Hi, we keep getting asked for a robot that hangs over conveyors and sorts or packs food, medicines and small parts. I'd like us to build our own overhead parallel (delta) picking robot. It needs a working circle of 1200 mm across, with at least 150 mm of height at that full width, and 5 kg at the tool flange. With 5 kg it should do 60 picks a minute between belts 300 mm apart, lifting 25 mm. Products have to land within 1 mm, and we must be able to turn each one a quarter turn either way. Ship it with a vacuum gripper for packs up to 1.5 kg.

It goes on customers' existing frames: three M16 bolts, 120 degrees apart on a 420 mm circle, and they don't want more than 100 kg up there. The tool flange is ISO 9409-1-31.5-4-M5, since customers have their own grippers. Supply is 380 V three-phase, 4.7 kW at most. It gets dust and splashes, so IP54, and nothing may drip onto the goods. If the power fails, the arms mustn't drop. Line staff should be able to change a worn forearm joint in place.

We'd make about 150 a year and sell it in the middle of the market, so no luxury parts but no toy either. You know our shop: we build machines and cut our own gears, but we can't grind gear teeth, and at this volume there's no money for big tooling.

---

## What the circle and the 5 kg ask for

The platform must reach 600 mm from the centre in every direction. I place the full-width zone 730 to 910 mm under the shoulders, which gives 180 mm of height.

For speed, I take 19 m/s² with 5 kg. Crossing 300 mm then takes 2√(0.3/19) = 0.25 s and each 25 mm lift 0.07 s, so a round trip takes 0.8 s. At 60 picks a minute, 0.2 s is left for gripping and releasing. The controller caps the force in any forearm rod at 350 N, which I estimate allows that acceleration at the rim. A pair of rods can thus load an arm's end with 700 N.

## Choosing the linkage and the fourth axis

| Question | Chosen | Weighed against it | Why that loses |
|---|---|---|---|
| Upper arm | 400 mm, with 920 mm rods | 300 mm arm | Over the same zone it must swing from 34° above level to 102° below; 400 mm needs 28° to 87° |
| Turning the product | Motor in the base, telescopic shaft to the platform | Motor on the platform | 1.7 kg of motor and gearbox would ride with the load, and its cables would flex over the goods |
| Shoulder reduction | 20:1 | 10:1 | It gives 21.5 × 10 × 0.95 = 204 N m, and up to 280 is needed |
| Rod joints | Open ball sockets held by springs | Closed rod ends | Rods lean asin(600/920) = 41° sideways, far past a usual rod end |

The shoulders stand 200 mm from the centre and the platform's pairs of balls 55 mm from its own. Paired rods, 100 mm apart, keep the platform level.

## Shoulder drives: motor torque is easy, play is not

Each arm needs 700 N × 0.4 m = 280 N m. A 1.5 kW motor with a 21.5 N m peak gives 21.5 × 20 × 0.95 = 409 N m, rated here at 400, which leaves 120 N m to accelerate the arm and rotor. At 2000 rpm the arm turns at 600°/s. Whether the teeth and the planets' needle bearings last at these torques isn't shown; their stresses and life must be worked out before release.

The reducer has two planetary stages, 5:1 and 4:1, with three planets each. We can't grind teeth, so the gears must be good as cut:

- Suns and planets are hobbed to size and plasma nitrided. There is no quench to move the flanks.
- Each ring gear is a separate piece, so a broach passes right through it. Nothing is pressed on or around a finished ring.
- Each tooth is thinned by 0.016 mm, so a mesh has 0.032 mm of play. At the arm that is 0.032/30 rad plus a quarter of 0.032/22.5 rad, together 4.9 arcmin, or 0.57 mm at the elbow.

A bought precision reducer could have less play, but three of them would weigh on a mid-market price. I accept the play and report it below.

A leaning rod pair also pushes the elbow sideways with 700 × 600/920 = 457 N, which tilts the output shaft with 183 N m. Two taper roller bearings, back to back and preloaded by a shim, take that.

## Arms and forearms

The upper arm is milled from aluminium plate, 50 mm wide, with triangular windows between 4.5 mm chords. Just outside the hub, the sideways and in-plane loads together come to about 60 MPa if the two chords carry them alone. Smooth 6061-T6 endures about 95 MPa over 5 × 10⁸ cycles, but the windows' corners raise the stress, so their fatigue has still to be calculated. Eleven M6 screws clamp the arm on a 63 mm circle: 11 × 12 kN × 0.12 × 31.5 mm = 499 N m by friction, over the 400 N m peak.

Each rod is a 16 × 13 mm carbon tube with a bonded socket at each end. A dry acetal cup covers half of a 16 mm ball, so 350 N presses on about 100 mm² at 3.5 MPa. Two springs at each end of a pair pull the sockets onto their balls with about 113 N. They hook on pivoting yokes, so their length stays the same as the rods lean. An overload pulls a socket off its ball. The platform could then fall with its load, so a steel wire must tie each arm's end to it, held along the outer side of a rod, clear of the springs, and slack only at the joints. This need is missed so far: the wire's anchors, its strength, and the slack that lets a joint turn both ways without snagging have still to be worked out.

## Turning the product through a moving shaft

A 200 W servo with a 10:1 gearbox gives 0.64 × 10 × 0.95 = 6 N m and 18 N m peak. Between the universal joints the shaft must span 664 to 1086 mm, at up to 42°; the joints allow 45°.

The upper half is a cross head with two rods, ending in a slider on the nut of a bought ball spline. The spline's shaft runs up between the rods. It is rated at 31 N m. The rods leave 26 mm between them, so the upper buffer and the screwed head go in from the side. The buffers meet at 644 and 1111 mm, outside the working zone.

## Pieces, materials and how they are made

| Pieces | Material | Process, and what it asks |
|---|---|---|
| Base, cover, encoder caps | Aluminium A356 | Sand cast: draft, and stock on faces to be milled |
| Reducers' bearing housings, shafts, carriers, ring gears | 42CrMo4 | Turned; rings broached; seats ground true |
| Suns, planets, pins | 16MnCr5 | Gears hobbed and nitrided; pins case-hardened and ground |
| Motor housing | Aluminium 6063 | Extruded; one die serves 450 a year |
| Reducers' input housings, adapters, motor flanges and shields, arms, platform | Aluminium 6061 | Turned or milled, painted |
| Ball studs | Stainless 420 | Turned, hardened, ground |
| Rod sockets | Aluminium 6061 | Turned, then milled |
| Socket cups | Acetal | Injection moulded, 1800 a year |
| Spring yokes | Stainless 304 | Laser cut and bent |
| Cross head, tube foot | 42CrMo4 | Machined, ground, plated |
| Tool shaft | Stainless 303 | Turned, journal ground |

The base's cable bosses stand on a 12 mm floor, too thin to feed them as the metal freezes, so iron chills are set against them in the mould.

Bought parts are motor kits, brakes, bearings, seals, the wrist motor and gearbox, universal joints, ball spline, carbon tubes, drain tubes, connectors and vacuum parts.

## Keeping water out and grease in

The shoulder motors' cables plug into feed-throughs on raised bosses, each over an O-ring. The wrist motor's two sockets sit in the cover, on O-rings too. Every deck pocket has a drain, a 10 mm stainless tube pressed and glued in from below, which takes a hose. Lip seals close both ends of each reducer, which holds 90 g of food-grade grease. The ball joints run dry. Two vacuum hoses run down one rod and feed two cups each.

## Building and servicing it

Reducers are built from the output side and motors as separate units. Both go onto the base, then the arms, wrist drive, telescopic shaft and platform. The rods follow with their springs, and the gripper and hoses come last. An 8 mm gauge pin through each arm into the base sets its zero.

To renew a joint, unhook the springs, lift the rod off and drive the cup out with an M4 screw from behind. The telescopic shaft comes off with a key and a punch.

## Check against the brief

- **Circle and height:** met, 1200 mm over 180 mm. Below that the zone narrows.
- **5 kg, 60 picks a minute:** to be tested; 0.8 s of motion in a 1 s cycle. The tests must also show that 113 N of spring keeps the sockets on their balls at 350 N in a rod, also at 41° of lean, where only 113 × cos 41° = 85 N presses along the cup; if they come off, stiffer springs are needed.
- **Landing within 1 mm:** missed when a point is approached from opposite sides, where I estimate 1 to 1.7 mm of lost motion. Approaching from one side should meet it; to be tested. The controller always picks and places from the same side, as a shifted pick lands shifted too; if that proves too slow or too coarse, reducers with less play must be bought.
- **Quarter turn either way:** met, 180° with the hoses on and 360° at the bare flange. The shaft winds up by about 1° at rated torque.
- **Gripper for 1.5 kg:** four cups hold 180 N. At 19 m/s² and a friction of 0.5 the pack needs 1.5 × (9.81 + 38) = 72 N. To be tested. With packs near 5 kg the controller moves this gripper more gently.
- **100 kg:** to be weighed; 84 kg is only an estimate from robots of this kind.
- **Frame and tool flange:** met, with three M16 threads 120° apart on a 420 mm circle, and four M5 on 31.5 mm round a 20 mm pilot.
- **4.7 kW:** to be tested. The motors' rated outputs alone add up to 3 × 1.5 + 0.2 = 4.7 kW, and losses come on top; the picking cycle should average less. The controller caps the drives' draw so that the whole robot, with its 24 V supply, stays within 4.7 kW, and the pick rate is to be tested under that cap.
- **IP54:** to be tested.
- **No drips:** missed, for water and for grease. Splashes that gather on the deck leave through its drains, right over the belts. Each drain's tube needs a hose that falls all the way to a point past the belts, clear of the arms. How the six hoses run, and what carries them, has still to be worked out for each customer's frame. Water also runs off the deck's sloping edges, the motors and the arms, so after a splash the manual has the belts stopped, and the goods below taken away, until these are wiped dry. The two air unions pass through a pocket's floor unsealed, and each needs an O-ring under a wider hexagon, as its 19 mm one barely covers the 16.5 mm hole. The grease seals are to be tested. The universal joints and the ball spline hang over the goods too, and need guards that catch their grease.
- **Arms hold in a power cut:** each 8 N m brake holds 160 N m at the arm. About 10 kg hanging on one elbow needs 39. To be tested at the rim.
- **Joint changed in place:** to be tested; the rod comes off by hand, but the new cup is a press fit, so a hand clamp to press it in comes with the robot.
- **Mid-market price:** not costed. Nor is the tooling: the ring broaches, the motor housing's die, the cups' mould and the casting patterns must be priced against 150 robots a year.

The shoulders have no hard stops, so their limits depend on the controller, and this need is missed. Each arm needs rubber-faced stops on the base just past both ends of its swing, sized to catch it at 600°/s. Their place on the legs has still to be worked out, and how far the rubber must give to spare the gears and the arm's 4.5 mm chords. The model below lacks these stops, the platform's wires, the drains' hoses, the unions' O-rings and the grease guards, and can't be released without them.

design.py (build123d, millimetres) builds the pieces and their assembly, and ends with product, the parts list, where each made piece names the folder of its shop programs. Its other words: bodies: what moves as one, the first standing still; joins: how the copies of a body hold; joints: a tree, each at 0 in the pose drawn; stops: copies that meet at the end of a range; loops: pins that close a linkage; couples: gears, screws, belts and cables; springs: their two ends; cables: drawn only; order: each copy with the way it comes from, and how far; show: about six seconds of the product at work; stands: false if it is held, hung or bolted down; mounted: what a wall, door or bench holds; yearly: how many are made in a year; spec: the ratings, loads, sizes and flows of such a product; drives: what moves each axis; tools: tool points with their payload. Part 1 of 4:

FILE: design.py
"""Overhead delta picking robot: 1200 mm working diameter, 5 kg payload, three shoulders and a wrist."""

import math

from build123d import *


# ---- Links and pose
SHOULDER_R, ARM_L, ROD_L, PLATFORM_R, BALL_SPAN = 200, 400, 920, 55, 100
SECTORS = (0, 120, 240)  # front, right and left drive
SWING_UP, SWING_DOWN = -28, 87.5
SWING = (36.5, 0, -6)
WRIST_TURN = 30
MOTOR_TURN = (0, 0, 180)  # the left motor has its connectors outward

# ---- Fits and threads
SLIP, WIDE_SLIP, BOND = 0.04, 0.08, 0.1  # play on the diameter: pilots, spigots over 75 mm, bonded seats
PILOT = 0.01  # play of the ground pilots that centre the gears, and of the sun bearing's outer ring
PRESS, SNUG = 0.04, 0.01  # interference: shanks and cups, seats of ball bearings
SHRINK = 0.1  # a stator's interference in its heated housing
KNURL, KNURL_L, SUN_PRESS = 0.1, 6, 0.03  # the input sun's knurl stands this much over its bore; the interference of its plain shank
EDGE, LEAD, ROOT_R = 0.5, 1, 0.6  # broken edges, lead-ins, inside corners that are quenched
PITCH = {3: 0.5, 4: 0.7, 5: 0.8, 6: 1, 8: 1.25, 10: 1.5, 16: 2}
TAP_DRILL = {3: 2.5, 4: 3.3, 5: 4.2, 6: 5, 8: 6.8, 10: 8.5, 16: 14}
CLEAR = {3: 3.4, 4: 4.5, 5: 5.5, 6: 6.6, 8: 9, 10: 10.5}
CAP_HEAD = {3: (5.5, 2.5), 4: (7, 3), 5: (8.5, 4), 6: (10, 5), 8: (13, 6)}  # ISO 4762: head, key
PORT_D, FEED_D, PORT_PITCH, PORT_PLAY = 16, 20, 1.5, 0.5  # M16 x 1.5 of panel sockets and unions, M20 x 1.5 of feed-throughs

# ---- Base: out from the centre along an arm, along that drive toward its motor, up from the shoulders
DRAFT, CAST_STOCK = 1.2, 2
DECK_LOW, DECK_HIGH, DECK_TOP, DECK_EDGE, DECK_R = 80, 123, 126, 146, 6  # the pads reach to DECK_TOP
LOBE_OUT, LOBE_END, CROWN_FROM = 236, 189, 200
LEG_HALF, LEG_LOW, LEG_R, LEG_FRONT, LEG_BACK = 88, -92, 22, 27.5, 61
RIB_TOP, RIB_LOW, RIB_GAP, CAST_R = 105, -70, 150, 4
SEAT_D, SEAT_FACE_D = 110, 147
LUG_AT, LUG_SIZE, LUG_H = (130, -66), (26, 36), 18
# An arm is zeroed with an 8 mm gauge pin, which passes through it into the leg when it stands ZERO_SWING below level
ZERO_D, ZERO_R, ZERO_ON_ARM, ZERO_SWING, ZERO_DEPTH, ZERO_BOSS = 8, 95, -15, 55, 18, 16
MOUNT_R, MOUNT_ANGLE, MOUNT_DEPTH, MOUNT_PAD = 210, 44, 30, 44  # three M16 to the frame
DECK_WALL, DECK_POCKET_R, COVER_PAD = 14, 8, 220
WELL_D, WELL_FLOOR = 178, 92  # holds the slack of the wrist motor's leads; the deck's pockets have the same floor
POT_D, POT_LOW, POT_BORE, POT_SEAT_D = 112, 10, 90, 64  # holds the wrist drive
PORT_R, WRIST_PORTS, COVER_EARTH = 70, (225, 255), (0, 45)  # in the cover, whose earth screw ends blind in a boss of its hood
POWER_PORT, SIGNAL_PORT, AIR_PORTS = (152, -97), (152, -52), ((106, -74), (122, -50))  # through a pocket's floor, as for the front drive
DRAINS, DRAIN_D = ((130, -25), (75, -103)), 10  # one in each pocket's floor, clear of the plugs and the reducer below
DRAIN_TUBE, DRAIN_SINK = (8, DRAIN_D, 35), 2  # takes a 10 x 14 hose; its upper end lies so far under the floor; set with retaining compound, as drawn tube varies by more than PRESS
PORT_BOSS, EARTH_BOSS, BOSS_TOP = 33, 18, 100  # the feed-throughs and the main earth tag stand on faced bosses, over the water that runs off
WELL_EARTH, MAIN_EARTH = ((18, -50), 20), ((115, -65), 60)  # in the well and in a pocket, each with the way its tag points
EARTH_SEAT, EARTH_SINK, EARTH_DEPTH, TAG_T, LOCK_WASHER = (25, 12), 1.5, 9.5, 0.8, (5.3, 10, 1.2)  # milled, and left bare
MAIN_TAG, MAIN_TAG_TUBE, MAIN_EARTH_DEPTH = (5.3, 9.5, 1.7, 23), (3.8, 5.5, 8), 11  # for 6 mm2: hole, width, thickness, length; bore, outside, length
COVER_D, COVER_T, COVER_PCD, COVER_SCREWS, COVER_DEPTH = 214, 5, 200, 6, 11
HOOD_D, HOOD_H, HOOD_WALL, HOOD_R = 102, 43, 5, 9
COVER_RING, COVER_GROOVE = (183, 2.5), (3.4, 2)  # O-ring bore and cord; groove width and depth

# ---- Stations along a drive, from the arm's middle plane
OUTPUT_AT, HOUSING_AT, SEAT_AT, OUT_RING_AT, RING_AT, NECK_AT, ADAPTER_AT = 27, 32, 56, 93, 100, 152, 184
MOTOR_AT, CASE_AT, SHIELD_AT, CAP_AT = 217, 230, 331, 346

# ---- Reducer, 5:1 x 4:1
# Suns and planets are cut to size, then plasma nitrided 0.3 deep to 58 HRC, which needs no quench and moves no flank; the rings are cut in quenched and tempered steel.
# Each mesh has 0.032 mm of backlash, of which pilots, broach and runout take 0.025 at worst: 3.7 + 1.2 = 4.9 arcmin at the arm.
# Planets are graded by tooth thickness and matched to their sun and ring. Nothing is pressed on or round a finished ring's teeth.
# Each reducer is filled with 90 g of semi-fluid synthetic gear grease, NLGI 00, food grade H1, through the upper of its two plugs; the lower one drains it.
RING_TEETH, PLANETS, BACKLASH, RELIEF = 72, 3, 0.016, 0.02  # each tooth is thinned by BACKLASH; the ring's are relieved at tip and root, by a share of the module
IN_MODULE, IN_SUN, IN_PLANET, IN_FACE = 1, 18, 27, 12
OUT_MODULE, OUT_SUN, OUT_PLANET, OUT_FACE = 1.25, 24, 24, 20
IN_ORBIT, OUT_ORBIT = IN_MODULE * (IN_SUN + IN_PLANET) / 2, OUT_MODULE * (OUT_SUN + OUT_PLANET) / 2
IN_RATIO, OUT_RATIO = 1 + RING_TEETH / IN_SUN, 1 + RING_TEETH / OUT_SUN
BODY_D, FLANGE_D, FLANGE_T, FLANGE_PCD, FLANGE_SCREWS = 120, 145, 8, 135, 8
OUT_SEAL, TAPER, TAPER_CUP = (80, 100, 10), (60, 85, 17), 14  # bore, outside, width
SEAL_HRC, SEAL_SKIN = 52, 1  # the tracks of both lip seals are induction hardened so hard and so deep, then plunge ground
SHIM = (60.1, 75, 0.5)  # DIN 988; its thickness is chosen at assembly, to preload the taper bearings
TAPER_AT, TAPER_RIB, RIB_D, CAVITY_D, REGISTER_D, REGISTER_L = 44.5, 3, 80, 92, 100, 3.5
OUT_PCD, OUT_PILOT, OUT_PILOT_L, OUT_DEPTH, OUT_HOLES = 63, 40, 6, 11.5, 8  # ISO 9409-1-63-7-M6, with four more M6 between its holes
CONE_SHOULDER, CONE_STEP = 68, 1.5
DOWEL_D, DOWEL_L, ARM_DOWEL_L, ARM_DOWEL_DEPTH = 6, 12, 20, 8
CARRIER_AT = TAPER_AT + 2 * TAPER[2] + TAPER_RIB + SHIM[2]
CARRIER_D, CARRIER_L, CARRIER_PILOT, CARRIER_PILOT_L, CARRIER_BORE = 84, 14.5, 28, 4, 19
CARRIER_PCD, CARRIER_SCREWS, CARRIER_SEAT, CARRIER_DEPTH, CARRIER_CBORE, CARRIER_DOWEL = 44, 6, 6, 16, 13.5, 60
PIN_D, PIN_HEAD, PIN_HEAD_T, OUT_PIN_DEPTH, IN_PIN_DEPTH, END_PLAY = 12, 19, 2, 11.5, 7, 0.1
THRUST, KNOCK_OUT = (12.1, 24, 1), 6  # hardened washers beside the planets; the hole behind each pin, for a punch
PLANET_LIFT = THRUST[2] + END_PLAY
POST_BORE, POST_H, PLANET_ROOM = 60, OUT_FACE + 2 * PLANET_LIFT, 35  # three posts between the output planets carry the cheek
CHEEK_T, CHEEK_BORE, CHEEK_PCD, CHEEK_SPREAD, CHEEK_SEAT, CHEEK_CBORE, CHEEK_DEPTH = 7, 36, 72, 12, 2, 9, 12
NEEDLE = (12, 16, 10)  # HK1210
PLANET_BORE = NEEDLE[1] - 0.03
SUN_BEARING, SUN_SHOULDER, SUN_STEP = (12, 24, 6), 15, 1  # 6901: pressed on the sun, and slid into the carrier with it
THRUST_PIN, THRUST_PIN_OUT = (4, 10), 0.2  # in the output sun's end; it meets the input sun after 0.3 mm of end float, and so cannot leave its hole
OUT_SUN_AT, OUT_SUN_L = CARRIER_AT + CARRIER_L, 23
SPLINE_D, SPLINE_L, SPLINES, FLUTE_D = 25, 15, 8, 6  # between the two stages: round flutes in the sun, broached teeth in the carrier, pressed together
IN_CARRIER_AT, IN_CARRIER_D, IN_CARRIER_T, IN_CARRIER_HUB = OUT_SUN_AT + OUT_SUN_L, 66, 8, 32
IN_SUN_AT, IN_SUN_L, IN_SUN_SHANK, IN_SUN_SHANK_L = 135, 16, 14, 11.5
RING_D, RING_FLANGE_T, RING_PCD, RING_SCREWS, RING_NOTCH, RING_NOTCH_DEPTH, RING_DEPTH = 104, 17, 113, 12, 8.4, 4, 11.5
RING_OUT_TEETH, RING_IN_TEETH, RING_RELIEF_D, RING_ROOM = (-3, 18.5), (35, 48), 94, 86  # each ring's teeth are its narrowest place, so the broach passes through
RING_DOWEL, RING_DOWEL_PCD, RING_DOWEL_ANGLE, RING_DOWEL_PLAY = (5, 12), 110, 195, 0.03  # it clocks the output ring, and leaves the centring to the spigot
GREASE_PLUG, GREASE_AT, GREASE_ANGLES = (8, 1, 8), 27, (135, 225)  # DIN 906 M8 x 1, toward the base's middle
NECK_D, NECK_PLATE, NECK_SPIGOT, NECK_SPIGOT_L, NECK_PCD, NECK_DEPTH, NECK_LIP, NECK_ROOM = 80, 14, 78, 3.5, 92, 13, 43, 68
NECK_FLUTE = 14  # along the neck, over each screw's head
HUB_BEARING, HUB_BEARING_AT, HUB_SEAL, HUB_SEAL_AT = (30, 47, 9), 156, (35, 52, 7), 175  # 6906 C4: both rings are pressed, and the input sun swells the inner seat
# DIN 472 47, DIN 471 30 and DIN 471 15: groove diameter and width; the ring's thickness, back, lug, plier hole, gap and width of lug
BORE_CLIP, HUB_CLIP, TOOL_CLIP = (49.5, 1.85, 1.75, 4.4, 6.4, 2.5, 7.3), (28.6, 1.6, 1.5, 3.5, 5, 2, 4.2, 4), (14.3, 1.1, 1, 2.2, 3.6, 1.7, 3.3, 3.4)
HUB_AT, HUB_D, HUB_HEAD_AT, HUB_HEAD_L, HUB_SLIT = IN_SUN_AT + IN_SUN_L, 50, 187, 14, 1.5
CLAMP_AT, CLAMP_Y, CLAMP_SCREW, CLAMP_SEAT, CLAMP_CBORE = HUB_HEAD_AT + HUB_HEAD_L / 2, -16.5, 6, 7, 10.5
ADAPTER_RECESS, ADAPTER_BORE, ADAPTER_ROOM, ADAPTER_FLOOR, ADAPTER_PCD, ADAPTER_DEPTH = 4, 56, 96, 18, 68, 13
PLUG_L, PLUG_DEPTH = 10, 13

# ---- Servo motor, 130 mm frame: 110 mm spigot, four 9 mm holes on 145 mm, 22 mm shaft
FRAME, FRAME_CORNER, MOTOR_SPIGOT, MOTOR_SPIGOT_L, MOTOR_PCD, MOTOR_DEPTH = 130, 165, 110, 5, 145, 20
NOTCH_FROM, NOTCH_D, NOTCH_R = 40, 126, 3.5
GROOVES, GROOVE_W, GROOVE_DEPTH = (17.5, 23.5, 29.5), 3, 2.5
TIE_X, TIE_Y, TIE_CBORE, TIE_SEAT = 57, 34, 9, 8
TIE_PORT = 6  # the tie screws' ways through the housing stay as extruded, and are wider than drilled ones
STATOR, STATOR_AT, WINDING_D, WINDING_L = (70, 115, 50), 240, 107, 7
ROTOR_BORE, AIR_GAP, SLOTS, POLES = 40, 0.6, 12, 10
CASE_BORE, CASE_SPIGOT_L, CASE_SPIGOT_BORE, FLANGE_WEB = 110, 4, 109, 1.5
STATOR_SCREW, STATOR_SCREW_AT = (5, 10), STATOR_AT + STATOR[2] / 2  # its tip stands in a hole in the stack, and keys it when the housing is hot
FRONT_BEARING, FRONT_BEARING_AT, FRONT_BOSS, FRONT_LIP, MOTOR_SEAL = (25, 52, 15), 221, 62, 37, (25, 40, 7)  # 6205
REAR_BEARING, REAR_BEARING_AT, WAVE_H, WAVE_PRESS, REAR_LIP = (15, 35, 11), 338.8, 1.7, 0.3, 28  # 6202
SHAFT_D, SHAFT_AT, SHAFT_END, SHAFT_NOSE, SHAFT_TAIL = 22, 165, 355.5, 46, 12
SHAFT_STEPS, ROTOR_COLLAR = (31, 44, 24), 3
BRAKE, BRAKE_AT, BRAKE_PCD, BRAKE_DEPTH = (19, 95, 39), 338.5, 76, 9
BRAKE_FLANGE, BRAKE_DISC, BRAKE_PLATE, BRAKE_GAP, BRAKE_HUB, BRAKE_SEAT = 4, 5, 5, 0.2, (30, 14), 33
KEY, KEY_DEPTH, KEY_AT = (6, 14), 3.5, BRAKE_AT - BRAKE_FLANGE - BRAKE_HUB[1] / 2  # DIN 6885
SHIELD_ROOM, SHIELD_BOSS, SHIELD_BOSS_L, SHIELD_D, SHIELD_LAND = 99, 85.8, 8, 155, 2
CAP_RING, CAP_GROOVE, CAP_GROOVE_AT = (82, 2), (82.8, 2.65), 349
MAGNET, STANDOFF, BOARD_D, BOARD_T, BOARD_PCD, BOARD_HOLE = (6, 3), 10, 62, 1.6, 52, 3.2
HOLDER_L, HOLDER_STUB = 6, (6, 5)  # keeps the magnet's field out of the steel shaft
BOARD_AT = CAP_AT + SHIELD_BOSS_L + STANDOFF
CAP_D, CAP_L, CAP_WALL, CAP_BORE, CAP_EDGE = 92, 35, 4, 86, 2.5
CAP_FLANGE, CAP_FLANGE_T, CAP_FLANGE_R, CAP_SCREW_XY, CAP_SEAT, CAP_NOTCH, CAP_DEPTH = 95, 10, 10, 38, 7, 12, 11
CAP_BOSS_X, CAP_BOSS_W, SIGNAL_AT, POWER_AT = -56, 28, 367, 312

# ---- Upper arm: along it from the shoulder, and up
ARM_W, ARM_HUB, ARM_TIP, ARM_POCKET, ARM_POCKET_DEPTH, ARM_BORE = 50, 82, 26, 75, 36, 24
ARM_BACK, ARM_HUMP, ARM_HUMP_R = (0, 29), (352, 53), 100
ARM_BELLY, ARM_KNEE, ARM_KNEE_R, ARM_BLEND = (0, -31), (320, 1), 200, 25
ARM_BOSS, ARM_PILOT_L, CHORD, WEB, WINDOW_R = 76, 4, 4.5, 4, 4.5
PRESSURE_RING = (50, 74, 4)  # spreads the screws' heads on the aluminium
TRUSS = (38, 90, 140, 192, 244, 290, 328, 366)  # where the webs meet the lower and the upper chord in turn

# ---- Forearms
BALL_D, BALL_PLAY, STUD_NECK, STUD_COLLAR, STUD_COLLAR_L, STUD_FLATS, STUD_THREAD = 16, 0.2, 7, 13, 11, 11, 16
STUD_L, STUD_DEPTH, STUD_RELIEF, STUD_FLAT_FROM, STUD_R = (BALL_SPAN - ARM_W) / 2, 19, (6.2, 3), 4, 1.5
HEAD_D, SHANK_D, SHANK_L, NECK_R, SCOOP_AT, SCOOP_R = 31, 20, 58, 6, 22, 8
CUP_D, CUP_H, CUP_FOOT, CUP_GRIP, EJECTOR = 20, 9.5, 4, 0.12, 4  # an M4 from behind pushes a worn cup out
TUBE_D, TUBE_BORE, SPIGOT_L = 16, 13, 30  # bore and spigot
PIVOT_AT, PIVOT_D, PIVOT_L, BUSH = 46, 4, 30, (5.5, 4, 9.5, 0.75)  # bush: outside, length, flange, its thickness
SHANK_FLATS, SHANK_FLATS_AT = 19, 38  # the bushes' flanges bear on two flats, which run out at the shank's end
YOKE_T, YOKE_EYE, YOKE_GAP, YOKE_REACH, YOKE_R, YOKE_NOTCH = 2, 10, 20.8, 22, 2, (3, 4.4)
SPRING_D, SPRING_WIRE, SPRING_COILS, SPRING_FREE, SPRING_Y = 13, 1.6, 14, 41, 6.7
HOOK_R = SPRING_D / 2 - SPRING_WIRE
SPRING_FROM = YOKE_REACH + math.sqrt(HOOK_R**2 - (YOKE_NOTCH[1] / 2) ** 2) - HOOK_R - SPRING_WIRE / 2
SPRING_L = BALL_SPAN - 2 * SPRING_FROM

# ---- Wrist drive and telescopic shaft
GEARBOX_AT, GEARBOX_D, GEARBOX_L, GEARBOX_PCD, GEARBOX_PILOT, GEARBOX_ADAPTER = 20, 60, 63, 52, 40, 21
WRIST_FRAME, WRIST_CORNER, WRIST_L, WRIST_PCD, WRIST_FLANGE, WRIST_SHAFT, WRIST_RATIO = 60, 80, 77, 70, 7, (14, 20), 10
WRIST_COLLAR, WRIST_COLLAR_AT, WRIST_CLAMP_Y, WRIST_CLAMP_SEAT = (34, 10), 48, -11.5, 5
JOINT_D, JOINT_L, JOINT_BORE, JOINT_PIN_AT, JOINT_BLOCK, JOINT_EAR, JOINT_TRUNNION = 22, 24, 12, 18, 12, 9, 5
UPPER_JOINT, LOWER_JOINT, SPRING_PIN = -22, 44, (4, 20)  # over the shoulders; over the platform's balls
FORK_HUB, FORK_CLAMP_Y, FORK_CLAMP_SEAT = 28, 9.5, 4  # the two outer forks have slit hubs, and come off with a key and a punch
CROSS_HEAD_W, CROSS_HEAD_T, GUIDE_D, GUIDE_BORE, GUIDE_SPAN, GUIDE_L = 20, 18, 12, 8, 38, 530
CROSS_HEAD_SEAT, SLIDER_SEAT, GUIDE_PRESS = 16, 20, 0.03  # the rods are shrunk into both seats, and pinned half way down
STUB_PRESS = 0.02  # the two inner forks are pressed on their stubs, and the foot's plug into its shaft; all are pinned
SLIDER_D, SLIDER_T, SLIDER_BORE, SLIDER_RECESS, SLIDER_DEPTH = 58, 24, 17, 2, 11
TUBE_SHAFT, TRACKS, TRACK_D, TRACK_DEPTH = (11, 16, 560), (60, 120, 240, 300), 3, 0.7  # hollow shaft of a size 16 ball spline, and its balls' tracks
NUT_D, NUT_L, NUT_FLANGE, NUT_FLANGE_T, NUT_PCD = 31, 50, 51, 7, 40  # its flanged nut, for four M4
FOOT_COLLAR, FOOT_PLUG, FOOT_PIN, FOOT_PIN_AT = (15, 3), 16, (4, 16), 6
STOP_D, STOP_T, STOP_FLATS, STOP_THREAD, STOP_DEPTH = 22, 5, 19, (12, 1, 10), 14  # the tube's head, M12 x 1
BUFFER = (15.5, 21.5, 12)  # rubber sleeves that grip the shaft at both ends of its stroke
GUIDE_FROM, TUBE_FROM = JOINT_L + CROSS_HEAD_T - CROSS_HEAD_SEAT, JOINT_L + FOOT_COLLAR[1]
SLIDER_AT, BUFFERS_AT = GUIDE_FROM + GUIDE_L - SLIDER_SEAT, (JOINT_L, TUBE_FROM + TUBE_SHAFT[2] - BUFFER[2])
NUT_AT = SLIDER_AT + SLIDER_T - SLIDER_RECESS
SHAFT_SHORT, SHAFT_LONG = NUT_AT + NUT_L + BUFFERS_AT[0] + BUFFER[2], SLIDER_AT + BUFFERS_AT[1]

# ---- Platform and gripper: up from the platform's balls
PLATFORM_T, PLATFORM_HUB, PLATFORM_TOP, PLATFORM_BAY, PLATFORM_WINDOW = 20, 44, 17, 10, (36, 14, 34)  # window: out, wide, long
TOOL_BEARING, TOOL_RIB, TOOL_SHOULDER = (15, 32, 9), 28, 19  # 6002
TOOL_FACE, TOOL_D, TOOL_T, TOOL_PCD, TOOL_PILOT, TOOL_PILOT_L, TOOL_DOWEL = -18, 40, 7, 31.5, 20, 3, (5, 10)  # ISO 9409-1-31.5-4-M5
STEM_D, STEM_L, STEM_BORE, STEM_TOP, STEM_FOOT, STEM_PILOT = 22, 74, 12, 6, 12, 16
PLATE_W, PLATE_L, PLATE_T, PLATE_R, WAIST, WAIST_L, WAIST_R = 82, 135, 5, 10, 56, 36, 6
CUP_PITCH, SUCKER_D, SUCKER_NECK, SUCKER_H = (44, 100), 36, 24, 30
NIPPLE_THREAD, NIPPLE_COLLAR, NIPPLE_FLATS, NIPPLE_BARB, NIPPLE_DEPTH = (10, 1, 13), (18, 3), 16, (10, 12, 10), 6
HOSE_D, FITTING_H = 6, 19
Y_L, Y_SPREAD, Y_HOLE_AT, Y_OUT, Y_SCREW_Z = 34, 5.5, 26, 33, -5  # Y-pieces in the platform's rear bay
TIES, TIE_W, TIE_T = (90, 125, 285, 480, 685, 700, 765), 3.6, 1.2  # down the rod that carries the hoses
SOCKET_FLANGE, SOCKET_TAIL, SOCKET_BARREL, POWER_D, SIGNAL_D, PLUG_REACH = 3, 9, 9, 17, 12, 32
POWER_FLANGE, SIGNAL_FLANGE, SOCKET_DEPTH, SIGNAL_TAIL = (26, 20, 18), (23, 17, 14), 8, 16  # the motors' sockets: square, pitch of four M3, hole
FEED_L, LEAD_PLUG = 24, (12, 8, 4)  # a feed-through's thread; the plug behind a power socket: across, long, and how far it goes in
SIGNAL_PLUG = (12.5, 4.5)  # the wrist encoder's flat plug: it doesn't enter a power socket, nor a power plug its pocket
FEED_FLATS, FEED_RING, PANEL_FLATS, PANEL_RING, SOCKET_GROOVE = 27, (22, 1.5), 24, (18, 1.5), (2, 1.15)  # an O-ring lies in a groove under each hexagon

UP = (Align.CENTER, Align.CENTER, Align.MIN)
DOWN = (Align.CENTER, Align.CENTER, Align.MAX)


# ---- Sketches and features that several pieces share
def polar(radius, angle):
    return radius * math.cos(math.radians(angle)), radius * math.sin(math.radians(angle))


def spaced(count, start=0):
    return [start + 360 * i / count for i in range(count)]


def circle_of(diameter, angles, z=0):
    return [(*polar(diameter / 2, angle), z) for angle in angles]


def corner_at(sketch, x, y, z=0):
    return sketch.vertices().sort_by_distance((x, y, z))[0]


def half_section(*corners, root=None):
    """The section of a turned piece, from its corners: (diameter, z), or (diameter, z, chamfer). The corner at root is rounded."""
    points = [Vector(corner[0] / 2, corner[1]) for corner in corners]
    outline = []
    for i, (corner, point) in enumerate(zip(corners, points)):
        neighbours = points[i - 1], points[(i + 1) % len(points)]
        outline += [point + (n - point).normalized() * corner[2] for n in neighbours] if corner[2:] else [point]
    with BuildSketch(Plane.XZ) as section:
        with BuildLine():
            Polyline(*outline, close=True)
        make_face()
        if root:
            fillet(corner_at(section, root[0] / 2, root[1]), ROOT_R)
    return section.sketch


def blind(diameter, depth):
    """A hole that goes down from z = 0."""
    with BuildPart() as hole:
        Cylinder(diameter / 2, depth, align=DOWN)
    return hole.part


def face_groove(o_ring, groove):
    """The groove of an O-ring, from z = 0 up."""
    return ring(sum(o_ring) - groove[0], sum(o_ring) + groove[0], groove[1])


def drilled_depth(size, depth):
    return depth + 2 * PITCH[size]


def tapped(size, depth, drilled=None):
    """A tapped hole that goes down from z = 0, with its core hole beyond."""
    with BuildPart() as hole:
        Cylinder(size / 2, depth, align=DOWN)
        Cylinder(TAP_DRILL[size] / 2, drilled or drilled_depth(size, depth), align=DOWN)
    return hole.part


def flank(module, teeth, radius, thinner):
    """Angle from the middle of a tooth gap to its involute flank."""
    involute = lambda angle: math.tan(angle) - angle
    pressure = math.radians(20)
    base = module * teeth / 2 * math.cos(pressure)
    gap = (math.pi / 2 + thinner / module) / teeth - involute(pressure) + involute(math.acos(min(base / radius, 1)))
    return math.degrees(gap)


def gear_outline(module, teeth):
    """Spur teeth of 20 degrees, with a gap on +x; a flank is two arcs."""
    pitch = module * teeth / 2
    root, base, tip = pitch - 1.25 * module, pitch * math.cos(math.radians(20)), pitch + module
    side = [(r, flank(module, teeth, r, BACKLASH)) for r in [base + share * (tip - base) for share in (0, 0.1, 0.3, 0.6, 1)]]
    step, arcs = 360 / teeth, []
    for at in spaced(teeth):
        up, down = [polar(r, at + a) for r, a in side], [polar(r, at + step - a) for r, a in side[::-1]]
        arcs += [(polar(base, at - side[0][1]), polar(root, at), up[0]), up[:3], up[2:], (up[-1], polar(tip, at + step / 2), down[0]), down[:3], down[2:]]
    return Face(Wire([Edge.make_three_point_arc(*arc) for arc in arcs]))


def ring_flanks(module):
    """The flanks of a ring gear, with a tooth on +x: each an arc from tip to root."""
    pitch = module * RING_TEETH / 2
    heights = ((-0.9, RELIEF), (0, 0), (1.25, RELIEF))  # in modules over the pitch circle, each with its relief
    side = [(pitch + k * module, flank(module, RING_TEETH, pitch + k * module, -BACKLASH - 2 * relief * module)) for k, relief in heights]
    return [Edge.make_three_point_arc(*points) for at in spaced(RING_TEETH)
            for points in ([polar(r, at + a) for r, a in side], [polar(r, at + 360 / RING_TEETH - a) for r, a in side[::-1]])]


def ring_outline(module):
    flanks = ring_flanks(module)
    return Face(Wire([edge for this, following in zip(flanks, flanks[1:] + flanks[:1]) for edge in (this, Edge.make_line(this @ 1, following @ 0))]))


def ring_tip(module):
    return module * (RING_TEETH - 1.8)


def frame_outline(size=FRAME, corner=FRAME_CORNER):
    with BuildSketch() as outline:
        Rectangle(size, size)
        Circle(corner / 2, mode=Mode.INTERSECT)
    return outline.sketch


def notched_outline():
    """The motor's square, with its corners cut away for the mounting screws."""
    with BuildSketch() as outline:
        Rectangle(FRAME, 2 * NOTCH_FROM)
        Rectangle(2 * NOTCH_FROM, FRAME)
        fillet([v for v in outline.vertices() if max(abs(v.X), abs(v.Y)) > NOTCH_FROM + 1], LEAD)
        Circle(NOTCH_D / 2)
        fillet([v for v in outline.vertices() if abs(math.hypot(v.X, v.Y) - NOTCH_D / 2) < 0.01], NOTCH_R)
    return outline.sketch


CORNERS, SQUARE, THIRDS = spaced(4, 45), spaced(4), spaced(3)
TIE_SPOTS = [(TIE_X, TIE_Y), (-TIE_Y, TIE_X), (-TIE_X, -TIE_Y), (TIE_Y, -TIE_X)]
CAP_SPOTS = [(x, y) for x in (-CAP_SCREW_XY, CAP_SCREW_XY) for y in (-CAP_SCREW_XY, CAP_SCREW_XY)]
CUP_SPOTS = [(x * CUP_PITCH[0] / 2, y * CUP_PITCH[1] / 2) for y in (-1, 1) for x in (-1, 1)]
OUT_DOWEL, *OUT_ANGLES = spaced(OUT_HOLES) + spaced(4, 180 / OUT_HOLES)
CHEEK_ANGLES = [post + side * CHEEK_SPREAD for post in spaced(PLANETS, 60) for side in (-1, 1)]
ROD_SPOTS, RING_DOWEL_SPOT = circle_of(GUIDE_SPAN, SQUARE[::2]), polar(RING_DOWEL_PCD / 2, RING_DOWEL_ANGLE)
GREASE_SEATS = [Rot(0, 0, angle) * Pos(RING_D / 2, 0, GREASE_AT) * Rot(0, 90, 0) for angle in GREASE_ANGLES]
WELL_EARTH_SEAT, MAIN_EARTH_SEAT = [Pos(*spot, z) * Rot(0, 0, turn) for (spot, turn), z in ((WELL_EARTH, WELL_FLOOR - EARTH_SINK), (MAIN_EARTH, BOSS_TOP))]
POWER_PORTS, SIGNAL_PORTS = [[Rot(0, 0, sector) * Pos(*spot, BOSS_TOP) for sector in SECTORS] for spot in (POWER_PORT, SIGNAL_PORT)]
DRAIN_PORTS = [Rot(0, 0, sector) * Pos(*spot, WELL_FLOOR) for sector in SECTORS for spot in DRAINS]
HOSE_PORTS = [Rot(0, 0, SECTORS[1]) * Pos(*spot, WELL_FLOOR) for spot in AIR_PORTS]
Y_SEATS = [Rot(0, 0, sector) * Pos(side * ARM_W / 2, -Y_OUT, Y_SCREW_Z) * Rot(0, side * 90, 0) for sector, side in ((SECTORS[1], 1), (SECTORS[2], -1))]
STUD_SEATS = [Rot(0, 0, sector) * Pos(side * ARM_W / 2, -PLATFORM_R) * Rot(0, side * 90, 0) for sector in SECTORS for side in (-1, 1)]
CARRIER_ANGLES, BRAKE_ANGLES = spaced(CARRIER_SCREWS, 30), spaced(3, 90)
FLIP = Rot(180, 0, 0)
FORK_PIN = Plane.YZ.location * Pos(0, JOINT_PIN_AT)
FORK_CLAMP = FORK_PIN * Pos(FORK_CLAMP_Y, 0, FORK_CLAMP_SEAT)


def drive_plane(sector):
    """x out along the level arm, y down, z along the drive toward its motor."""
    return Rot(0, 0, sector) * Plane((0, -SHOULDER_R, 0), x_dir=(0, -1, 0), z_dir=(1, 0, 0)).location


def on_deck(radius, angle, z=0):
    """A place on the base, by its angle from the front arm."""
    return (*polar(radius, angle - 90), z)


def flange_spots(flange, z=0):
    return circle_of(flange[1] * math.sqrt(2), CORNERS, z)


# ---- Base
def deck_outline():
    last = 2 * (LOBE_END * math.sin(math.radians(120)) - DECK_EDGE)
    out = SHOULDER_R + LEG_HALF + LEG_R  # the crown cuts it back to the leg
    lobe = [(DECK_EDGE, LEG_FRONT), (out, LEG_FRONT), (out, RIB_TOP), (LOBE_OUT, RIB_TOP), (LOBE_OUT, LOBE_END), (last, LOBE_END)]
    with BuildSketch(Plane.XY.offset(DECK_LOW)) as outline:
        Polygon(*[Vector(along, -away).rotate(Axis.Z, sector) for sector in SECTORS for away, along in lobe], align=None)
        fillet(outline.vertices(), 2 * DECK_R)
    return outline.sketch


def leg():
    """The front leg as cast: a web between two tapered ribs."""
    lean = math.tan(math.radians(DRAFT))
    tall = DECK_LOW - LEG_LOW
    with BuildPart() as part:
        with BuildSketch(Plane.YZ) as face:
            with Locations((-SHOULDER_R, LEG_LOW)):
                Trapezoid(2 * LEG_HALF, tall, 90 - DRAFT, rotation=180, align=(Align.CENTER, Align.MAX))
            fillet(face.vertices().group_by(Axis.Y)[0], LEG_R)
        extrude(amount=RIB_TOP)
        with BuildSketch(Plane.XZ):
            Polygon((LEG_FRONT, DECK_LOW), (LEG_FRONT + lean * tall, LEG_LOW), (LEG_BACK - lean * tall, LEG_LOW),
                    (LEG_BACK - lean * (DECK_LOW - RIB_LOW), RIB_LOW), (RIB_TOP, DECK_LOW), align=None)
        extrude(amount=2 * SHOULDER_R, mode=Mode.INTERSECT)
        with BuildPart(mode=Mode.SUBTRACT) as bay:
            with BuildSketch(Plane.XY.offset(LEG_LOW)):
                with Locations((LEG_BACK - lean * tall, -SHOULDER_R)):
                    RectangleRounded(RIB_TOP, RIB_GAP + 2 * lean * tall, CAST_R + lean * tall, align=(Align.MIN, Align.CENTER))
            extrude(amount=tall, taper=DRAFT)
            fillet(bay.faces().sort_by(Axis.Z)[-1].edges(), CAST_R - LEAD)
    return part.part


def softened(sketch, radius):
    """The larger faces of a sketch, with their outside corners rounded."""
    return [Face(face.outer_wire().offset_2d(-radius, Kind.INTERSECTION).offset_2d(radius)) for face in sketch.faces() if face.area > (3 * radius) ** 2]


def deck_pockets():
    """The hollows between the deck's rim, its pads, and a rib from each mounting pad to the middle."""
    with BuildSketch() as hollows:
        offset(Pos(0, 0, -DECK_LOW) * deck_outline(), -DECK_WALL, kind=Kind.INTERSECTION)
        Circle(COVER_PAD / 2 + CAST_R, mode=Mode.SUBTRACT)
        with PolarLocations(0, len(SECTORS)):
            with Locations((0, DECK_WALL - CROWN_FROM)):
                Rectangle(2 * LOBE_END, SHOULDER_R, align=(Align.CENTER, Align.MAX), mode=Mode.SUBTRACT)
            Rectangle(2 * LEG_BACK, SHOULDER_R, align=(Align.CENTER, Align.MAX), mode=Mode.SUBTRACT)
        with PolarLocations(MOUNT_R, len(SECTORS), MOUNT_ANGLE - 90):
            Circle(MOUNT_PAD / 2 + 2 * CAST_R, mode=Mode.SUBTRACT)
            Rectangle(MOUNT_R, DECK_WALL, mode=Mode.SUBTRACT)
    return [Pos(0, 0, DECK_HIGH) * face for face in softened(hollows.sketch, DECK_POCKET_R)]


def base_well():
    """The well, and the pot's bore under it."""
    with BuildPart() as well:
        with BuildSketch(Plane.XY.offset(DECK_TOP + CAST_R)):
            Circle(WELL_D / 2)
        extrude(amount=WELL_FLOOR - DECK_TOP - CAST_R, taper=2 * DRAFT)
        with BuildSketch(Plane.XY.offset(WELL_FLOOR)):
            Circle(POT_BORE / 2)
        extrude(amount=GEARBOX_AT + CAST_STOCK - WELL_FLOOR, taper=2 * DRAFT)
        fillet([e for e in well.edges().filter_by(GeomType.CIRCLE) if e.arc_center.Z < DECK_TOP], CAST_R - LEAD)
    return well.part


def base_casting(stock=0):
    """The base before it is machined; the mould parts at the deck's underside."""
    with BuildPart() as casting:
        extrude(deck_outline(), amount=DECK_HIGH - DECK_LOW, taper=DRAFT)
        fillet(casting.edges().group_by(Axis.Z)[-1], DECK_R)
        out = SHOULDER_R + LEG_HALF
        for sector in SECTORS:  # the crown slopes down over each leg
            with BuildSketch(Plane.YZ.rotated((0, 0, sector)).offset(LEG_FRONT - CAST_R)):
                high, low = Vector(-CROWN_FROM, DECK_HIGH), Vector(EDGE - out, DECK_LOW + CAST_R)
                Polygon(high + (high - low) / 4, low, (-out, DECK_LOW), (-out - 2 * LEG_R, DECK_LOW), (-out - 2 * LEG_R, DECK_HIGH + LEG_R), align=None)
            extrude(amount=LOBE_END, dir=Vector(1, 0, 0).rotate(Axis.Z, sector), mode=Mode.SUBTRACT)
        with BuildPart(mode=Mode.SUBTRACT) as pockets:
            extrude(deck_pockets(), amount=WELL_FLOOR - DECK_HIGH, taper=2 * DRAFT)
            fillet(pockets.edges().group_by(Axis.Z)[0], CAST_R - LEAD)
        with BuildSketch(Plane.XY.offset(WELL_FLOOR)):
            with PolarLocations(0, len(SECTORS)):
                with Locations(POWER_PORT, SIGNAL_PORT):
                    Circle(PORT_BOSS / 2)
            with Locations(MAIN_EARTH[0]):
                Circle(EARTH_BOSS / 2)
        extrude(amount=BOSS_TOP + stock - WELL_FLOOR, taper=2 * DRAFT)
        fillet([e for e in casting.edges().filter_by(GeomType.CIRCLE) if e.is_closed and e.arc_center.Z == WELL_FLOOR], CAST_R / 2)
        with BuildSketch(Plane.XY.offset(DECK_HIGH)):
            Circle(COVER_PAD / 2)
            with PolarLocations(MOUNT_R, len(SECTORS), MOUNT_ANGLE - 90):
                Circle(MOUNT_PAD / 2)
        extrude(amount=DECK_TOP + stock - DECK_HIGH, taper=2 * DRAFT)
        fillet([e for e in casting.edges().filter_by(GeomType.CIRCLE) if e.is_closed and e.arc_center.Z == DECK_HIGH], CAST_R / 2)
        add([leg().rotate(Axis.Z, sector) for sector in SECTORS])
        crowns = [face for face in casting.faces().filter_by(GeomType.PLANE) if 0.5 < face.normal_at().Z < 0.99]
        fillet([edge for crown in crowns for edge in crown.edges()], CAST_R - LEAD)  # a wider round would dip under the parting
        with BuildSketch(Plane.XY.offset(DECK_LOW)):
            with PolarLocations(0, len(SECTORS)):
                with Locations((LUG_AT[1], -LUG_AT[0])):
                    RectangleRounded(LUG_SIZE[1], LUG_SIZE[0], DECK_R)
        extrude(amount=-LUG_H, taper=2 * DRAFT)
        fillet([e for e in casting.edges(Select.LAST) if abs(e.center().Z - DECK_LOW) < 0.01], CAST_R - LEAD)
        with BuildSketch(Plane.XY.offset(DECK_LOW)):
            Circle(POT_D / 2)
        extrude(amount=POT_LOW - stock - DECK_LOW, taper=DRAFT)
        fillet([e for e in casting.edges().filter_by(GeomType.CIRCLE) if e.radius < POT_D and e.is_closed and e.arc_center.Z == DECK_LOW], CAST_R - LEAD)
        add(base_well(), mode=Mode.SUBTRACT)
    return casting.part


def earth_seat():
    with BuildSketch(Plane(WELL_EARTH_SEAT)) as seat:
        with Locations(((EARTH_SEAT[0] - EARTH_SEAT[1]) / 2, 0)):
            SlotOverall(*EARTH_SEAT)
    return seat.sketch


def make_base():
    with BuildPart() as base:
        add(base_casting())
        for sector in SECTORS:  # seat of a 110 mm flange reducer
            with Locations(drive_plane(sector) * Pos(0, 0, SEAT_AT)):
                Cylinder(SEAT_FACE_D / 2, 2 * FLANGE_T, align=UP, mode=Mode.SUBTRACT)
                Hole(SEAT_D / 2, SEAT_AT - LEG_FRONT)
                Cone(SEAT_D / 2 - LEAD, SEAT_D / 2 + LEAD, 2 * LEAD, align=DOWN, mode=Mode.SUBTRACT)
                with PolarLocations(FLANGE_PCD / 2, FLANGE_SCREWS):
                    add(blind(5, SEAT_AT - LEG_FRONT), mode=Mode.SUBTRACT)
            with Locations(drive_plane(sector) * Pos(*polar(ZERO_R, ZERO_SWING + ZERO_ON_ARM), LEG_FRONT) * FLIP):
                add(blind(ZERO_D, ZERO_DEPTH), mode=Mode.SUBTRACT)
        with Locations((0, 0, GEARBOX_AT)):
            Cylinder(POT_SEAT_D / 2, CAST_R, align=UP, mode=Mode.SUBTRACT)
            Hole(GEARBOX_PILOT / 2, GEARBOX_AT)
            with Locations(*circle_of(GEARBOX_PCD, CORNERS)):
                Hole(CLEAR[5] / 2, GEARBOX_AT)
        for size, ports in ((FEED_D + PORT_PLAY, POWER_PORTS + SIGNAL_PORTS), (PORT_D + PORT_PLAY, HOSE_PORTS), (DRAIN_D - PRESS, DRAIN_PORTS)):
            with Locations(*ports):
                add(blind(size, ports[0].position.Z - DECK_LOW), mode=Mode.SUBTRACT)
        extrude(earth_seat(), amount=EARTH_SINK, mode=Mode.SUBTRACT)
        for seat, depth in ((WELL_EARTH_SEAT, EARTH_DEPTH), (MAIN_EARTH_SEAT, MAIN_EARTH_DEPTH)):
            with Locations(seat):
                add(tapped(5, depth), mode=Mode.SUBTRACT)
        with Locations(*circle_of(COVER_PCD, spaced(COVER_SCREWS), DECK_TOP)):
            add(tapped(4, COVER_DEPTH), mode=Mode.SUBTRACT)
        with Locations(*[on_deck(MOUNT_R, sector + MOUNT_ANGLE, DECK_TOP) for sector in SECTORS]):
            add(tapped(16, MOUNT_DEPTH), mode=Mode.SUBTRACT)
    return base.part


def hood_room():
    with BuildPart() as room:
        with BuildSketch(Plane.XY.offset(-CAST_STOCK)) as outline:
            Circle(HOOD_D / 2 - HOOD_WALL)
            with Locations(COVER_EARTH):
                Circle(EARTH_BOSS / 2, mode=Mode.SUBTRACT)
            fillet([v for v in outline.vertices() if v.Y > LEAD], DECK_POCKET_R)
        extrude(amount=HOOD_H - HOOD_WALL + CAST_STOCK, taper=2 * DRAFT)
        fillet(room.faces().sort_by(Axis.Z)[-1].edges(), HOOD_R - HOOD_WALL)
    return room.part


def cover_casting(stock=0):
    """The cover before it is machined; the mould parts at its underside."""
    with BuildPart() as casting:
        with BuildSketch():
            Circle(HOOD_D / 2)
        extrude(amount=HOOD_H, taper=2 * DRAFT)
        fillet(casting.edges().sort_by(Axis.Z)[-1], HOOD_R)
        rim = lambda z: COVER_D - 2 * z * math.tan(math.radians(2 * DRAFT))
        revolve(half_section((0, -stock), (rim(-stock), -stock), (rim(COVER_T + stock), COVER_T + stock), (0, COVER_T + stock)), Axis.Z)
        Cylinder(HOOD_D / 2 + CAST_R, COVER_T + CAST_STOCK, align=UP)
        fillet([e for e in casting.edges().filter_by(GeomType.CIRCLE) if e.radius < HOOD_D / 2 and e.arc_center.Z == COVER_T + CAST_STOCK], CAST_R - LEAD)
        add(hood_room(), mode=Mode.SUBTRACT)
    return casting.part


def make_base_cover():
    with BuildPart() as cover:
        add(cover_casting())
        add(face_groove(COVER_RING, COVER_GROOVE), mode=Mode.SUBTRACT)
        with Locations(*[on_deck(PORT_R, angle) for angle in WRIST_PORTS]):
            Hole((PORT_D + PORT_PLAY) / 2)
        with Locations(Pos(COVER_EARTH) * FLIP):
            add(tapped(5, EARTH_DEPTH), mode=Mode.SUBTRACT)
        with PolarLocations(COVER_PCD / 2, COVER_SCREWS):
            Hole(CLEAR[4] / 2)
    return cover.part

# ---- Reducer
def make_bearing_housing():
    length, seat, rib = OUT_RING_AT - HOUSING_AT, SEAT_AT - HOUSING_AT, TAPER_AT + TAPER[2] - HOUSING_AT
    seal, cup, cavity, register = OUT_SEAL[2] + LEAD, TAPER[1] - PRESS, rib + TAPER_RIB + TAPER_CUP + LEAD, length - REGISTER_L - EDGE
    with BuildPart() as housing:
        revolve(half_section(
            (SEAT_D - WIDE_SLIP, 0, LEAD), (SEAT_D - WIDE_SLIP, seat), (FLANGE_D, seat, EDGE), (FLANGE_D, seat + FLANGE_T, EDGE),
            (BODY_D, seat + FLANGE_T), (BODY_D, length, EDGE), (REGISTER_D, length, EDGE), (REGISTER_D, register),
            (CAVITY_D, register), (CAVITY_D, cavity), (cup, cavity, EDGE), (cup, rib + TAPER_RIB), (RIB_D, rib + TAPER_RIB),
            (RIB_D, rib), (cup, rib), (cup, seal, LEAD), (OUT_SEAL[1], seal), (OUT_SEAL[1], 0, LEAD)), Axis.Z)
        with PolarLocations(FLANGE_PCD / 2, FLANGE_SCREWS):
            Hole(CLEAR[5] / 2)
        with Locations(*circle_of(RING_PCD, spaced(RING_SCREWS), length)):
            add(tapped(4, RING_DEPTH), mode=Mode.SUBTRACT)
        with Locations((*RING_DOWEL_SPOT, length)):
            add(blind(RING_DOWEL[0], RING_DOWEL[1] / 2), mode=Mode.SUBTRACT)
    return housing.part


def make_output_shaft():
    length, shoulder = CARRIER_AT - OUTPUT_AT, TAPER_AT - OUTPUT_AT
    with BuildPart() as shaft:
        revolve(half_section(
            (OUT_SEAL[0], 0, EDGE), (OUT_SEAL[0], shoulder - CONE_STEP, LEAD), (CONE_SHOULDER, shoulder - CONE_STEP),
            (CONE_SHOULDER, shoulder), (TAPER[0] + 2 * SNUG, shoulder), (TAPER[0] + 2 * SNUG, length, LEAD), (CARRIER_PILOT, length, EDGE),
            (CARRIER_PILOT, length - OUT_PILOT_L), (0, length - OUT_PILOT_L), (0, OUT_PILOT_L), (OUT_PILOT, OUT_PILOT_L), (OUT_PILOT, 0, EDGE)), Axis.Z)
        with Locations(*[Pos(spot) * FLIP for spot in circle_of(OUT_PCD, OUT_ANGLES)]):
            add(tapped(6, OUT_DEPTH), mode=Mode.SUBTRACT)
        with Locations(Pos(polar(OUT_PCD / 2, OUT_DOWEL)) * FLIP):
            add(blind(DOWEL_D, ARM_DOWEL_DEPTH), mode=Mode.SUBTRACT)
        with Locations((*polar(CARRIER_PCD / 2, CARRIER_DOWEL), length)):
            add(blind(DOWEL_D, DOWEL_L / 2), mode=Mode.SUBTRACT)
        with Locations(*circle_of(CARRIER_PCD, CARRIER_ANGLES, length)):
            add(tapped(8, CARRIER_DEPTH), mode=Mode.SUBTRACT)
    return shaft.part


def output_carrier_blank():
    pocket, top = CARRIER_L - SUN_STEP - SUN_BEARING[2], CARRIER_L + POST_H
    return half_section(
        (CARRIER_PILOT - PILOT, -CARRIER_PILOT_L, EDGE), (CARRIER_PILOT - PILOT, 0), (CONE_SHOULDER, 0), (CONE_SHOULDER, CONE_STEP),
        (CARRIER_D, CONE_STEP, EDGE), (CARRIER_D, top, EDGE), (POST_BORE, top), (POST_BORE, CARRIER_L), (SUN_BEARING[1] + PILOT, CARRIER_L, EDGE),
        (SUN_BEARING[1] + PILOT, pocket), (CARRIER_BORE, pocket), (CARRIER_BORE, -CARRIER_PILOT_L))


def make_output_carrier():  # with the cheek off, the planets lift from their pins and bare its screws
    with BuildPart() as carrier:
        revolve(output_carrier_blank(), Axis.Z)
        with Locations(*circle_of(2 * OUT_ORBIT, THIRDS, CARRIER_L)):
            Cylinder(PLANET_ROOM / 2, POST_H, align=UP, mode=Mode.SUBTRACT)
            CounterBoreHole(KNOCK_OUT / 2, (PIN_D - PRESS) / 2, OUT_PIN_DEPTH)
        with Locations(*circle_of(CARRIER_PCD, CARRIER_ANGLES, CARRIER_L)):
            CounterBoreHole(CLEAR[8] / 2, CARRIER_CBORE / 2, CARRIER_L - CARRIER_SEAT)
        with Locations(*circle_of(CHEEK_PCD, CHEEK_ANGLES, CARRIER_L + POST_H)):
            add(tapped(5, CHEEK_DEPTH), mode=Mode.SUBTRACT)
        with Locations(Pos(polar(CARRIER_PCD / 2, CARRIER_DOWEL)) * FLIP):
            add(blind(DOWEL_D, DOWEL_L / 2 + LEAD), mode=Mode.SUBTRACT)
    return carrier.part


def make_carrier_cheek():  # holds the far ends of the output planets' pins, which locate it
    with BuildPart() as cheek:
        revolve(half_section((CARRIER_D, 0, EDGE), (CARRIER_D, CHEEK_T, EDGE), (CHEEK_BORE, CHEEK_T, EDGE), (CHEEK_BORE, 0)), Axis.Z)
        with Locations(*circle_of(2 * OUT_ORBIT, THIRDS)):
            Hole((PIN_D + SNUG) / 2)
        with Locations(*circle_of(CHEEK_PCD, CHEEK_ANGLES, CHEEK_T)):
            CounterBoreHole(CLEAR[5] / 2, CHEEK_CBORE / 2, CHEEK_T - CHEEK_SEAT)
    return cheek.part


def spline_flutes(diameter, start=0):
    with BuildSketch() as flutes:
        with PolarLocations(SPLINE_D / 2, SPLINES, start):
            Circle(diameter / 2)
    return flutes.sketch


def spline_bore():
    with BuildSketch() as bore:
        Circle(SPLINE_D / 2)
        add(spline_flutes(FLUTE_D, 180 / OUT_SUN), mode=Mode.SUBTRACT)
    return bore.sketch


def input_carrier_blank():
    plate, pilot = SPLINE_L - IN_CARRIER_T, SPLINE_D - FLUTE_D - EDGE
    return half_section((IN_CARRIER_HUB, 0, EDGE), (IN_CARRIER_HUB, plate), (IN_CARRIER_D, plate, EDGE), (IN_CARRIER_D, SPLINE_L, EDGE), (pilot, SPLINE_L), (pilot, 0, LEAD))


def make_input_carrier():
    with BuildPart() as carrier:
        revolve(input_carrier_blank(), Axis.Z)
        extrude(spline_bore(), amount=SPLINE_L, mode=Mode.SUBTRACT)
        with Locations(*circle_of(2 * IN_ORBIT, THIRDS, SPLINE_L)):
            CounterBoreHole(KNOCK_OUT / 2, (PIN_D - PRESS) / 2, IN_PIN_DEPTH)
    return carrier.part


def hobbed(blank, module, teeth, face):
    """A turned blank with its teeth; the blank's chamfers lead them into mesh."""
    with BuildPart() as gear:
        revolve(blank, Axis.Z)
        with BuildSketch():
            Circle(module * (teeth + 2) / 2 + LEAD)
            add(gear_outline(module, teeth), mode=Mode.SUBTRACT)
        extrude(amount=face, mode=Mode.SUBTRACT)
    return gear.part


def planet_blank(module, teeth, face):
    tip = module * (teeth + 2)
    return half_section((tip, 0, LEAD), (tip, face, LEAD), (PLANET_BORE, face, EDGE), (PLANET_BORE, 0, EDGE))


def planet(module, teeth, face):
    return hobbed(planet_blank(module, teeth, face), module, teeth, face)


def make_output_planet():
    return planet(OUT_MODULE, OUT_PLANET, OUT_FACE)


def make_input_planet():
    return planet(IN_MODULE, IN_PLANET, IN_FACE)


def make_output_planet_pin():
    end = POST_H + CHEEK_T - EDGE
    with BuildPart() as pin:
        revolve(half_section((0, -OUT_PIN_DEPTH), (PIN_D, -OUT_PIN_DEPTH, EDGE), (PIN_D, end, EDGE), (0, end)), Axis.Z)
    return pin.part


def make_input_planet_pin():  # its hardened head is the planet's second thrust face
    head = PLANET_LIFT + IN_FACE + END_PLAY
    with BuildPart() as pin:
        revolve(half_section((0, -IN_PIN_DEPTH), (PIN_D, -IN_PIN_DEPTH, EDGE), (PIN_D, head), (PIN_HEAD, head), (PIN_HEAD, head + PIN_HEAD_T, EDGE),
                             (0, head + PIN_HEAD_T), root=(PIN_D, head)), Axis.Z)
    return pin.part


def output_sun_blank():
    journal, shank, end, tip = -SUN_STEP - SUN_BEARING[2], SPLINE_D + 2 * SNUG, OUT_SUN_L + SPLINE_L, OUT_MODULE * (OUT_SUN + 2)
    return half_section((0, journal), (SUN_BEARING[0] + SNUG, journal, EDGE), (SUN_BEARING[0] + SNUG, -SUN_STEP), (SUN_SHOULDER, -SUN_STEP), (SUN_SHOULDER, 0),
                        (tip, 0, LEAD), (tip, OUT_SUN_L, EDGE), (shank, OUT_SUN_L), (shank, end, LEAD), (0, end))


def make_output_sun():
    with BuildPart() as sun:
        add(hobbed(output_sun_blank(), OUT_MODULE, OUT_SUN, OUT_SUN_L))
        extrude(Pos(0, 0, OUT_SUN_L) * spline_flutes(FLUTE_D - 2 * SNUG), amount=SPLINE_L, mode=Mode.SUBTRACT)
        with Locations((0, 0, OUT_SUN_L + SPLINE_L)):
            add(blind(THRUST_PIN[0], THRUST_PIN[1] - THRUST_PIN_OUT), mode=Mode.SUBTRACT)
    return sun.part


def input_sun_blank():
    crest, shank, knurl, end = IN_SUN_SHANK + KNURL, IN_SUN_SHANK + SUN_PRESS, IN_SUN_L + KNURL_L, IN_SUN_L + IN_SUN_SHANK_L
    tip = IN_MODULE * (IN_SUN + 2)
    return half_section((0, 0), (tip, 0, LEAD), (tip, IN_SUN_L, EDGE), (crest, IN_SUN_L), (crest, knurl - EDGE), (shank, knurl), (shank, end, EDGE), (0, end))


def make_input_sun():
    return hobbed(input_sun_blank(), IN_MODULE, IN_SUN, IN_SUN_L)


def output_ring_blank():
    flange, (low, high), tip, pilot = OUT_RING_AT - RING_AT, RING_OUT_TEETH, ring_tip(OUT_MODULE), REGISTER_D - PILOT
    return half_section(
        (pilot, flange - REGISTER_L, EDGE), (pilot, flange), (BODY_D, flange, EDGE), (BODY_D, 0, EDGE), (pilot, 0),
        (pilot, high, EDGE), (tip, high), (tip, low, EDGE), (RING_RELIEF_D, low), (RING_RELIEF_D, flange - REGISTER_L))


def make_output_ring():
    """Its spigot slides into the bearing housing and the ring gear slides over its toothed sleeve; its flange is dowelled, and clamped between the two."""
    low, high = RING_OUT_TEETH
    with BuildPart() as ring:
        revolve(output_ring_blank(), Axis.Z)
        with PolarLocations(RING_PCD / 2, RING_SCREWS):
            Hole(CLEAR[4] / 2)
        with Locations(RING_DOWEL_SPOT):
            Hole((RING_DOWEL[0] + RING_DOWEL_PLAY) / 2)
        extrude(Pos(0, 0, low) * ring_outline(OUT_MODULE), amount=high - low, mode=Mode.SUBTRACT)
    return ring.part


def ring_gear_blank():
    length, seat, (low, high), tip = NECK_AT - RING_AT, RING_OUT_TEETH[1] + EDGE, RING_IN_TEETH, ring_tip(IN_MODULE)
    return half_section(
        (BODY_D, 0, EDGE), (BODY_D, RING_FLANGE_T, EDGE), (RING_D, RING_FLANGE_T), (RING_D, length, EDGE), (NECK_SPIGOT, length, EDGE), (NECK_SPIGOT, high),
        (tip, high, EDGE), (tip, low), (RING_ROOM, low), (RING_ROOM, seat), (REGISTER_D, seat), (REGISTER_D, 0, EDGE))


def ring_notches():
    with BuildSketch(Plane.XY.offset(RING_FLANGE_T)) as notches:
        with PolarLocations(RING_PCD / 2 + RING_NOTCH / 2, RING_SCREWS):
            SlotCenterToCenter(RING_NOTCH, RING_NOTCH)
    return notches.sketch


def make_ring_gear():
    with BuildPart() as ring:
        revolve(ring_gear_blank(), Axis.Z)
        extrude(ring_notches(), amount=-RING_NOTCH_DEPTH, mode=Mode.SUBTRACT)
        with PolarLocations(RING_PCD / 2, RING_SCREWS):
            Hole(CLEAR[4] / 2)
        with Locations(*circle_of(NECK_PCD, SQUARE, NECK_AT - RING_AT)):
            add(tapped(6, NECK_DEPTH), mode=Mode.SUBTRACT)
        with Locations(*GREASE_SEATS):
            add(blind(GREASE_PLUG[0], (RING_D - RING_ROOM) / 2 + LEAD), mode=Mode.SUBTRACT)
        low, high = RING_IN_TEETH
        extrude(Pos(0, 0, low) * ring_outline(IN_MODULE), amount=high - low, mode=Mode.SUBTRACT)
    return ring.part


def make_input_housing():
    length, bearing, seal = ADAPTER_AT + ADAPTER_RECESS - NECK_AT, HUB_BEARING_AT - NECK_AT, HUB_SEAL_AT - NECK_AT
    groove, seat = bearing + HUB_BEARING[2], HUB_BEARING[1] - SNUG
    with BuildPart() as housing:
        revolve(half_section(
            (NECK_SPIGOT - SLIP / 2, -NECK_SPIGOT_L, EDGE), (NECK_SPIGOT - SLIP / 2, 0), (RING_D, 0, EDGE), (RING_D, NECK_PLATE, EDGE), (NECK_D - WIDE_SLIP, NECK_PLATE),
            (NECK_D - WIDE_SLIP, length, EDGE), (HUB_SEAL[1], length, LEAD), (HUB_SEAL[1], seal), (seat, seal, EDGE),
            (seat, groove + BORE_CLIP[1]), (BORE_CLIP[0], groove + BORE_CLIP[1]), (BORE_CLIP[0], groove), (seat, groove),
            (seat, bearing), (NECK_LIP, bearing), (NECK_LIP, -LEAD), (NECK_ROOM, -LEAD), (NECK_ROOM, -NECK_SPIGOT_L)), Axis.Z)
        with Locations(*circle_of(NECK_PCD, SQUARE, NECK_PLATE)):
            Hole(CLEAR[6] / 2)
            Cylinder(NECK_FLUTE / 2, length, align=UP, mode=Mode.SUBTRACT)
        with Locations(*circle_of(ADAPTER_PCD, SQUARE, length)):
            add(tapped(5, ADAPTER_DEPTH), mode=Mode.SUBTRACT)
    return housing.part


def clamp_hub_blank():
    seat, bearing, head, floor = HUB_BEARING[0] + SNUG, HUB_BEARING_AT - HUB_AT, HUB_HEAD_AT - HUB_AT, IN_SUN_SHANK_L + EDGE
    return half_section(
        (seat, 0, EDGE), (seat, bearing - HUB_CLIP[1]), (HUB_CLIP[0], bearing - HUB_CLIP[1]), (HUB_CLIP[0], bearing),
        (seat, bearing), (seat, bearing + HUB_BEARING[2]), (HUB_SEAL[0], bearing + HUB_BEARING[2], EDGE), (HUB_SEAL[0], head),
        (HUB_D, head, EDGE), (HUB_D, head + HUB_HEAD_L, EDGE), (SHAFT_D, head + HUB_HEAD_L, LEAD), (SHAFT_D, floor), (IN_SUN_SHANK, floor), (IN_SUN_SHANK, 0, EDGE))
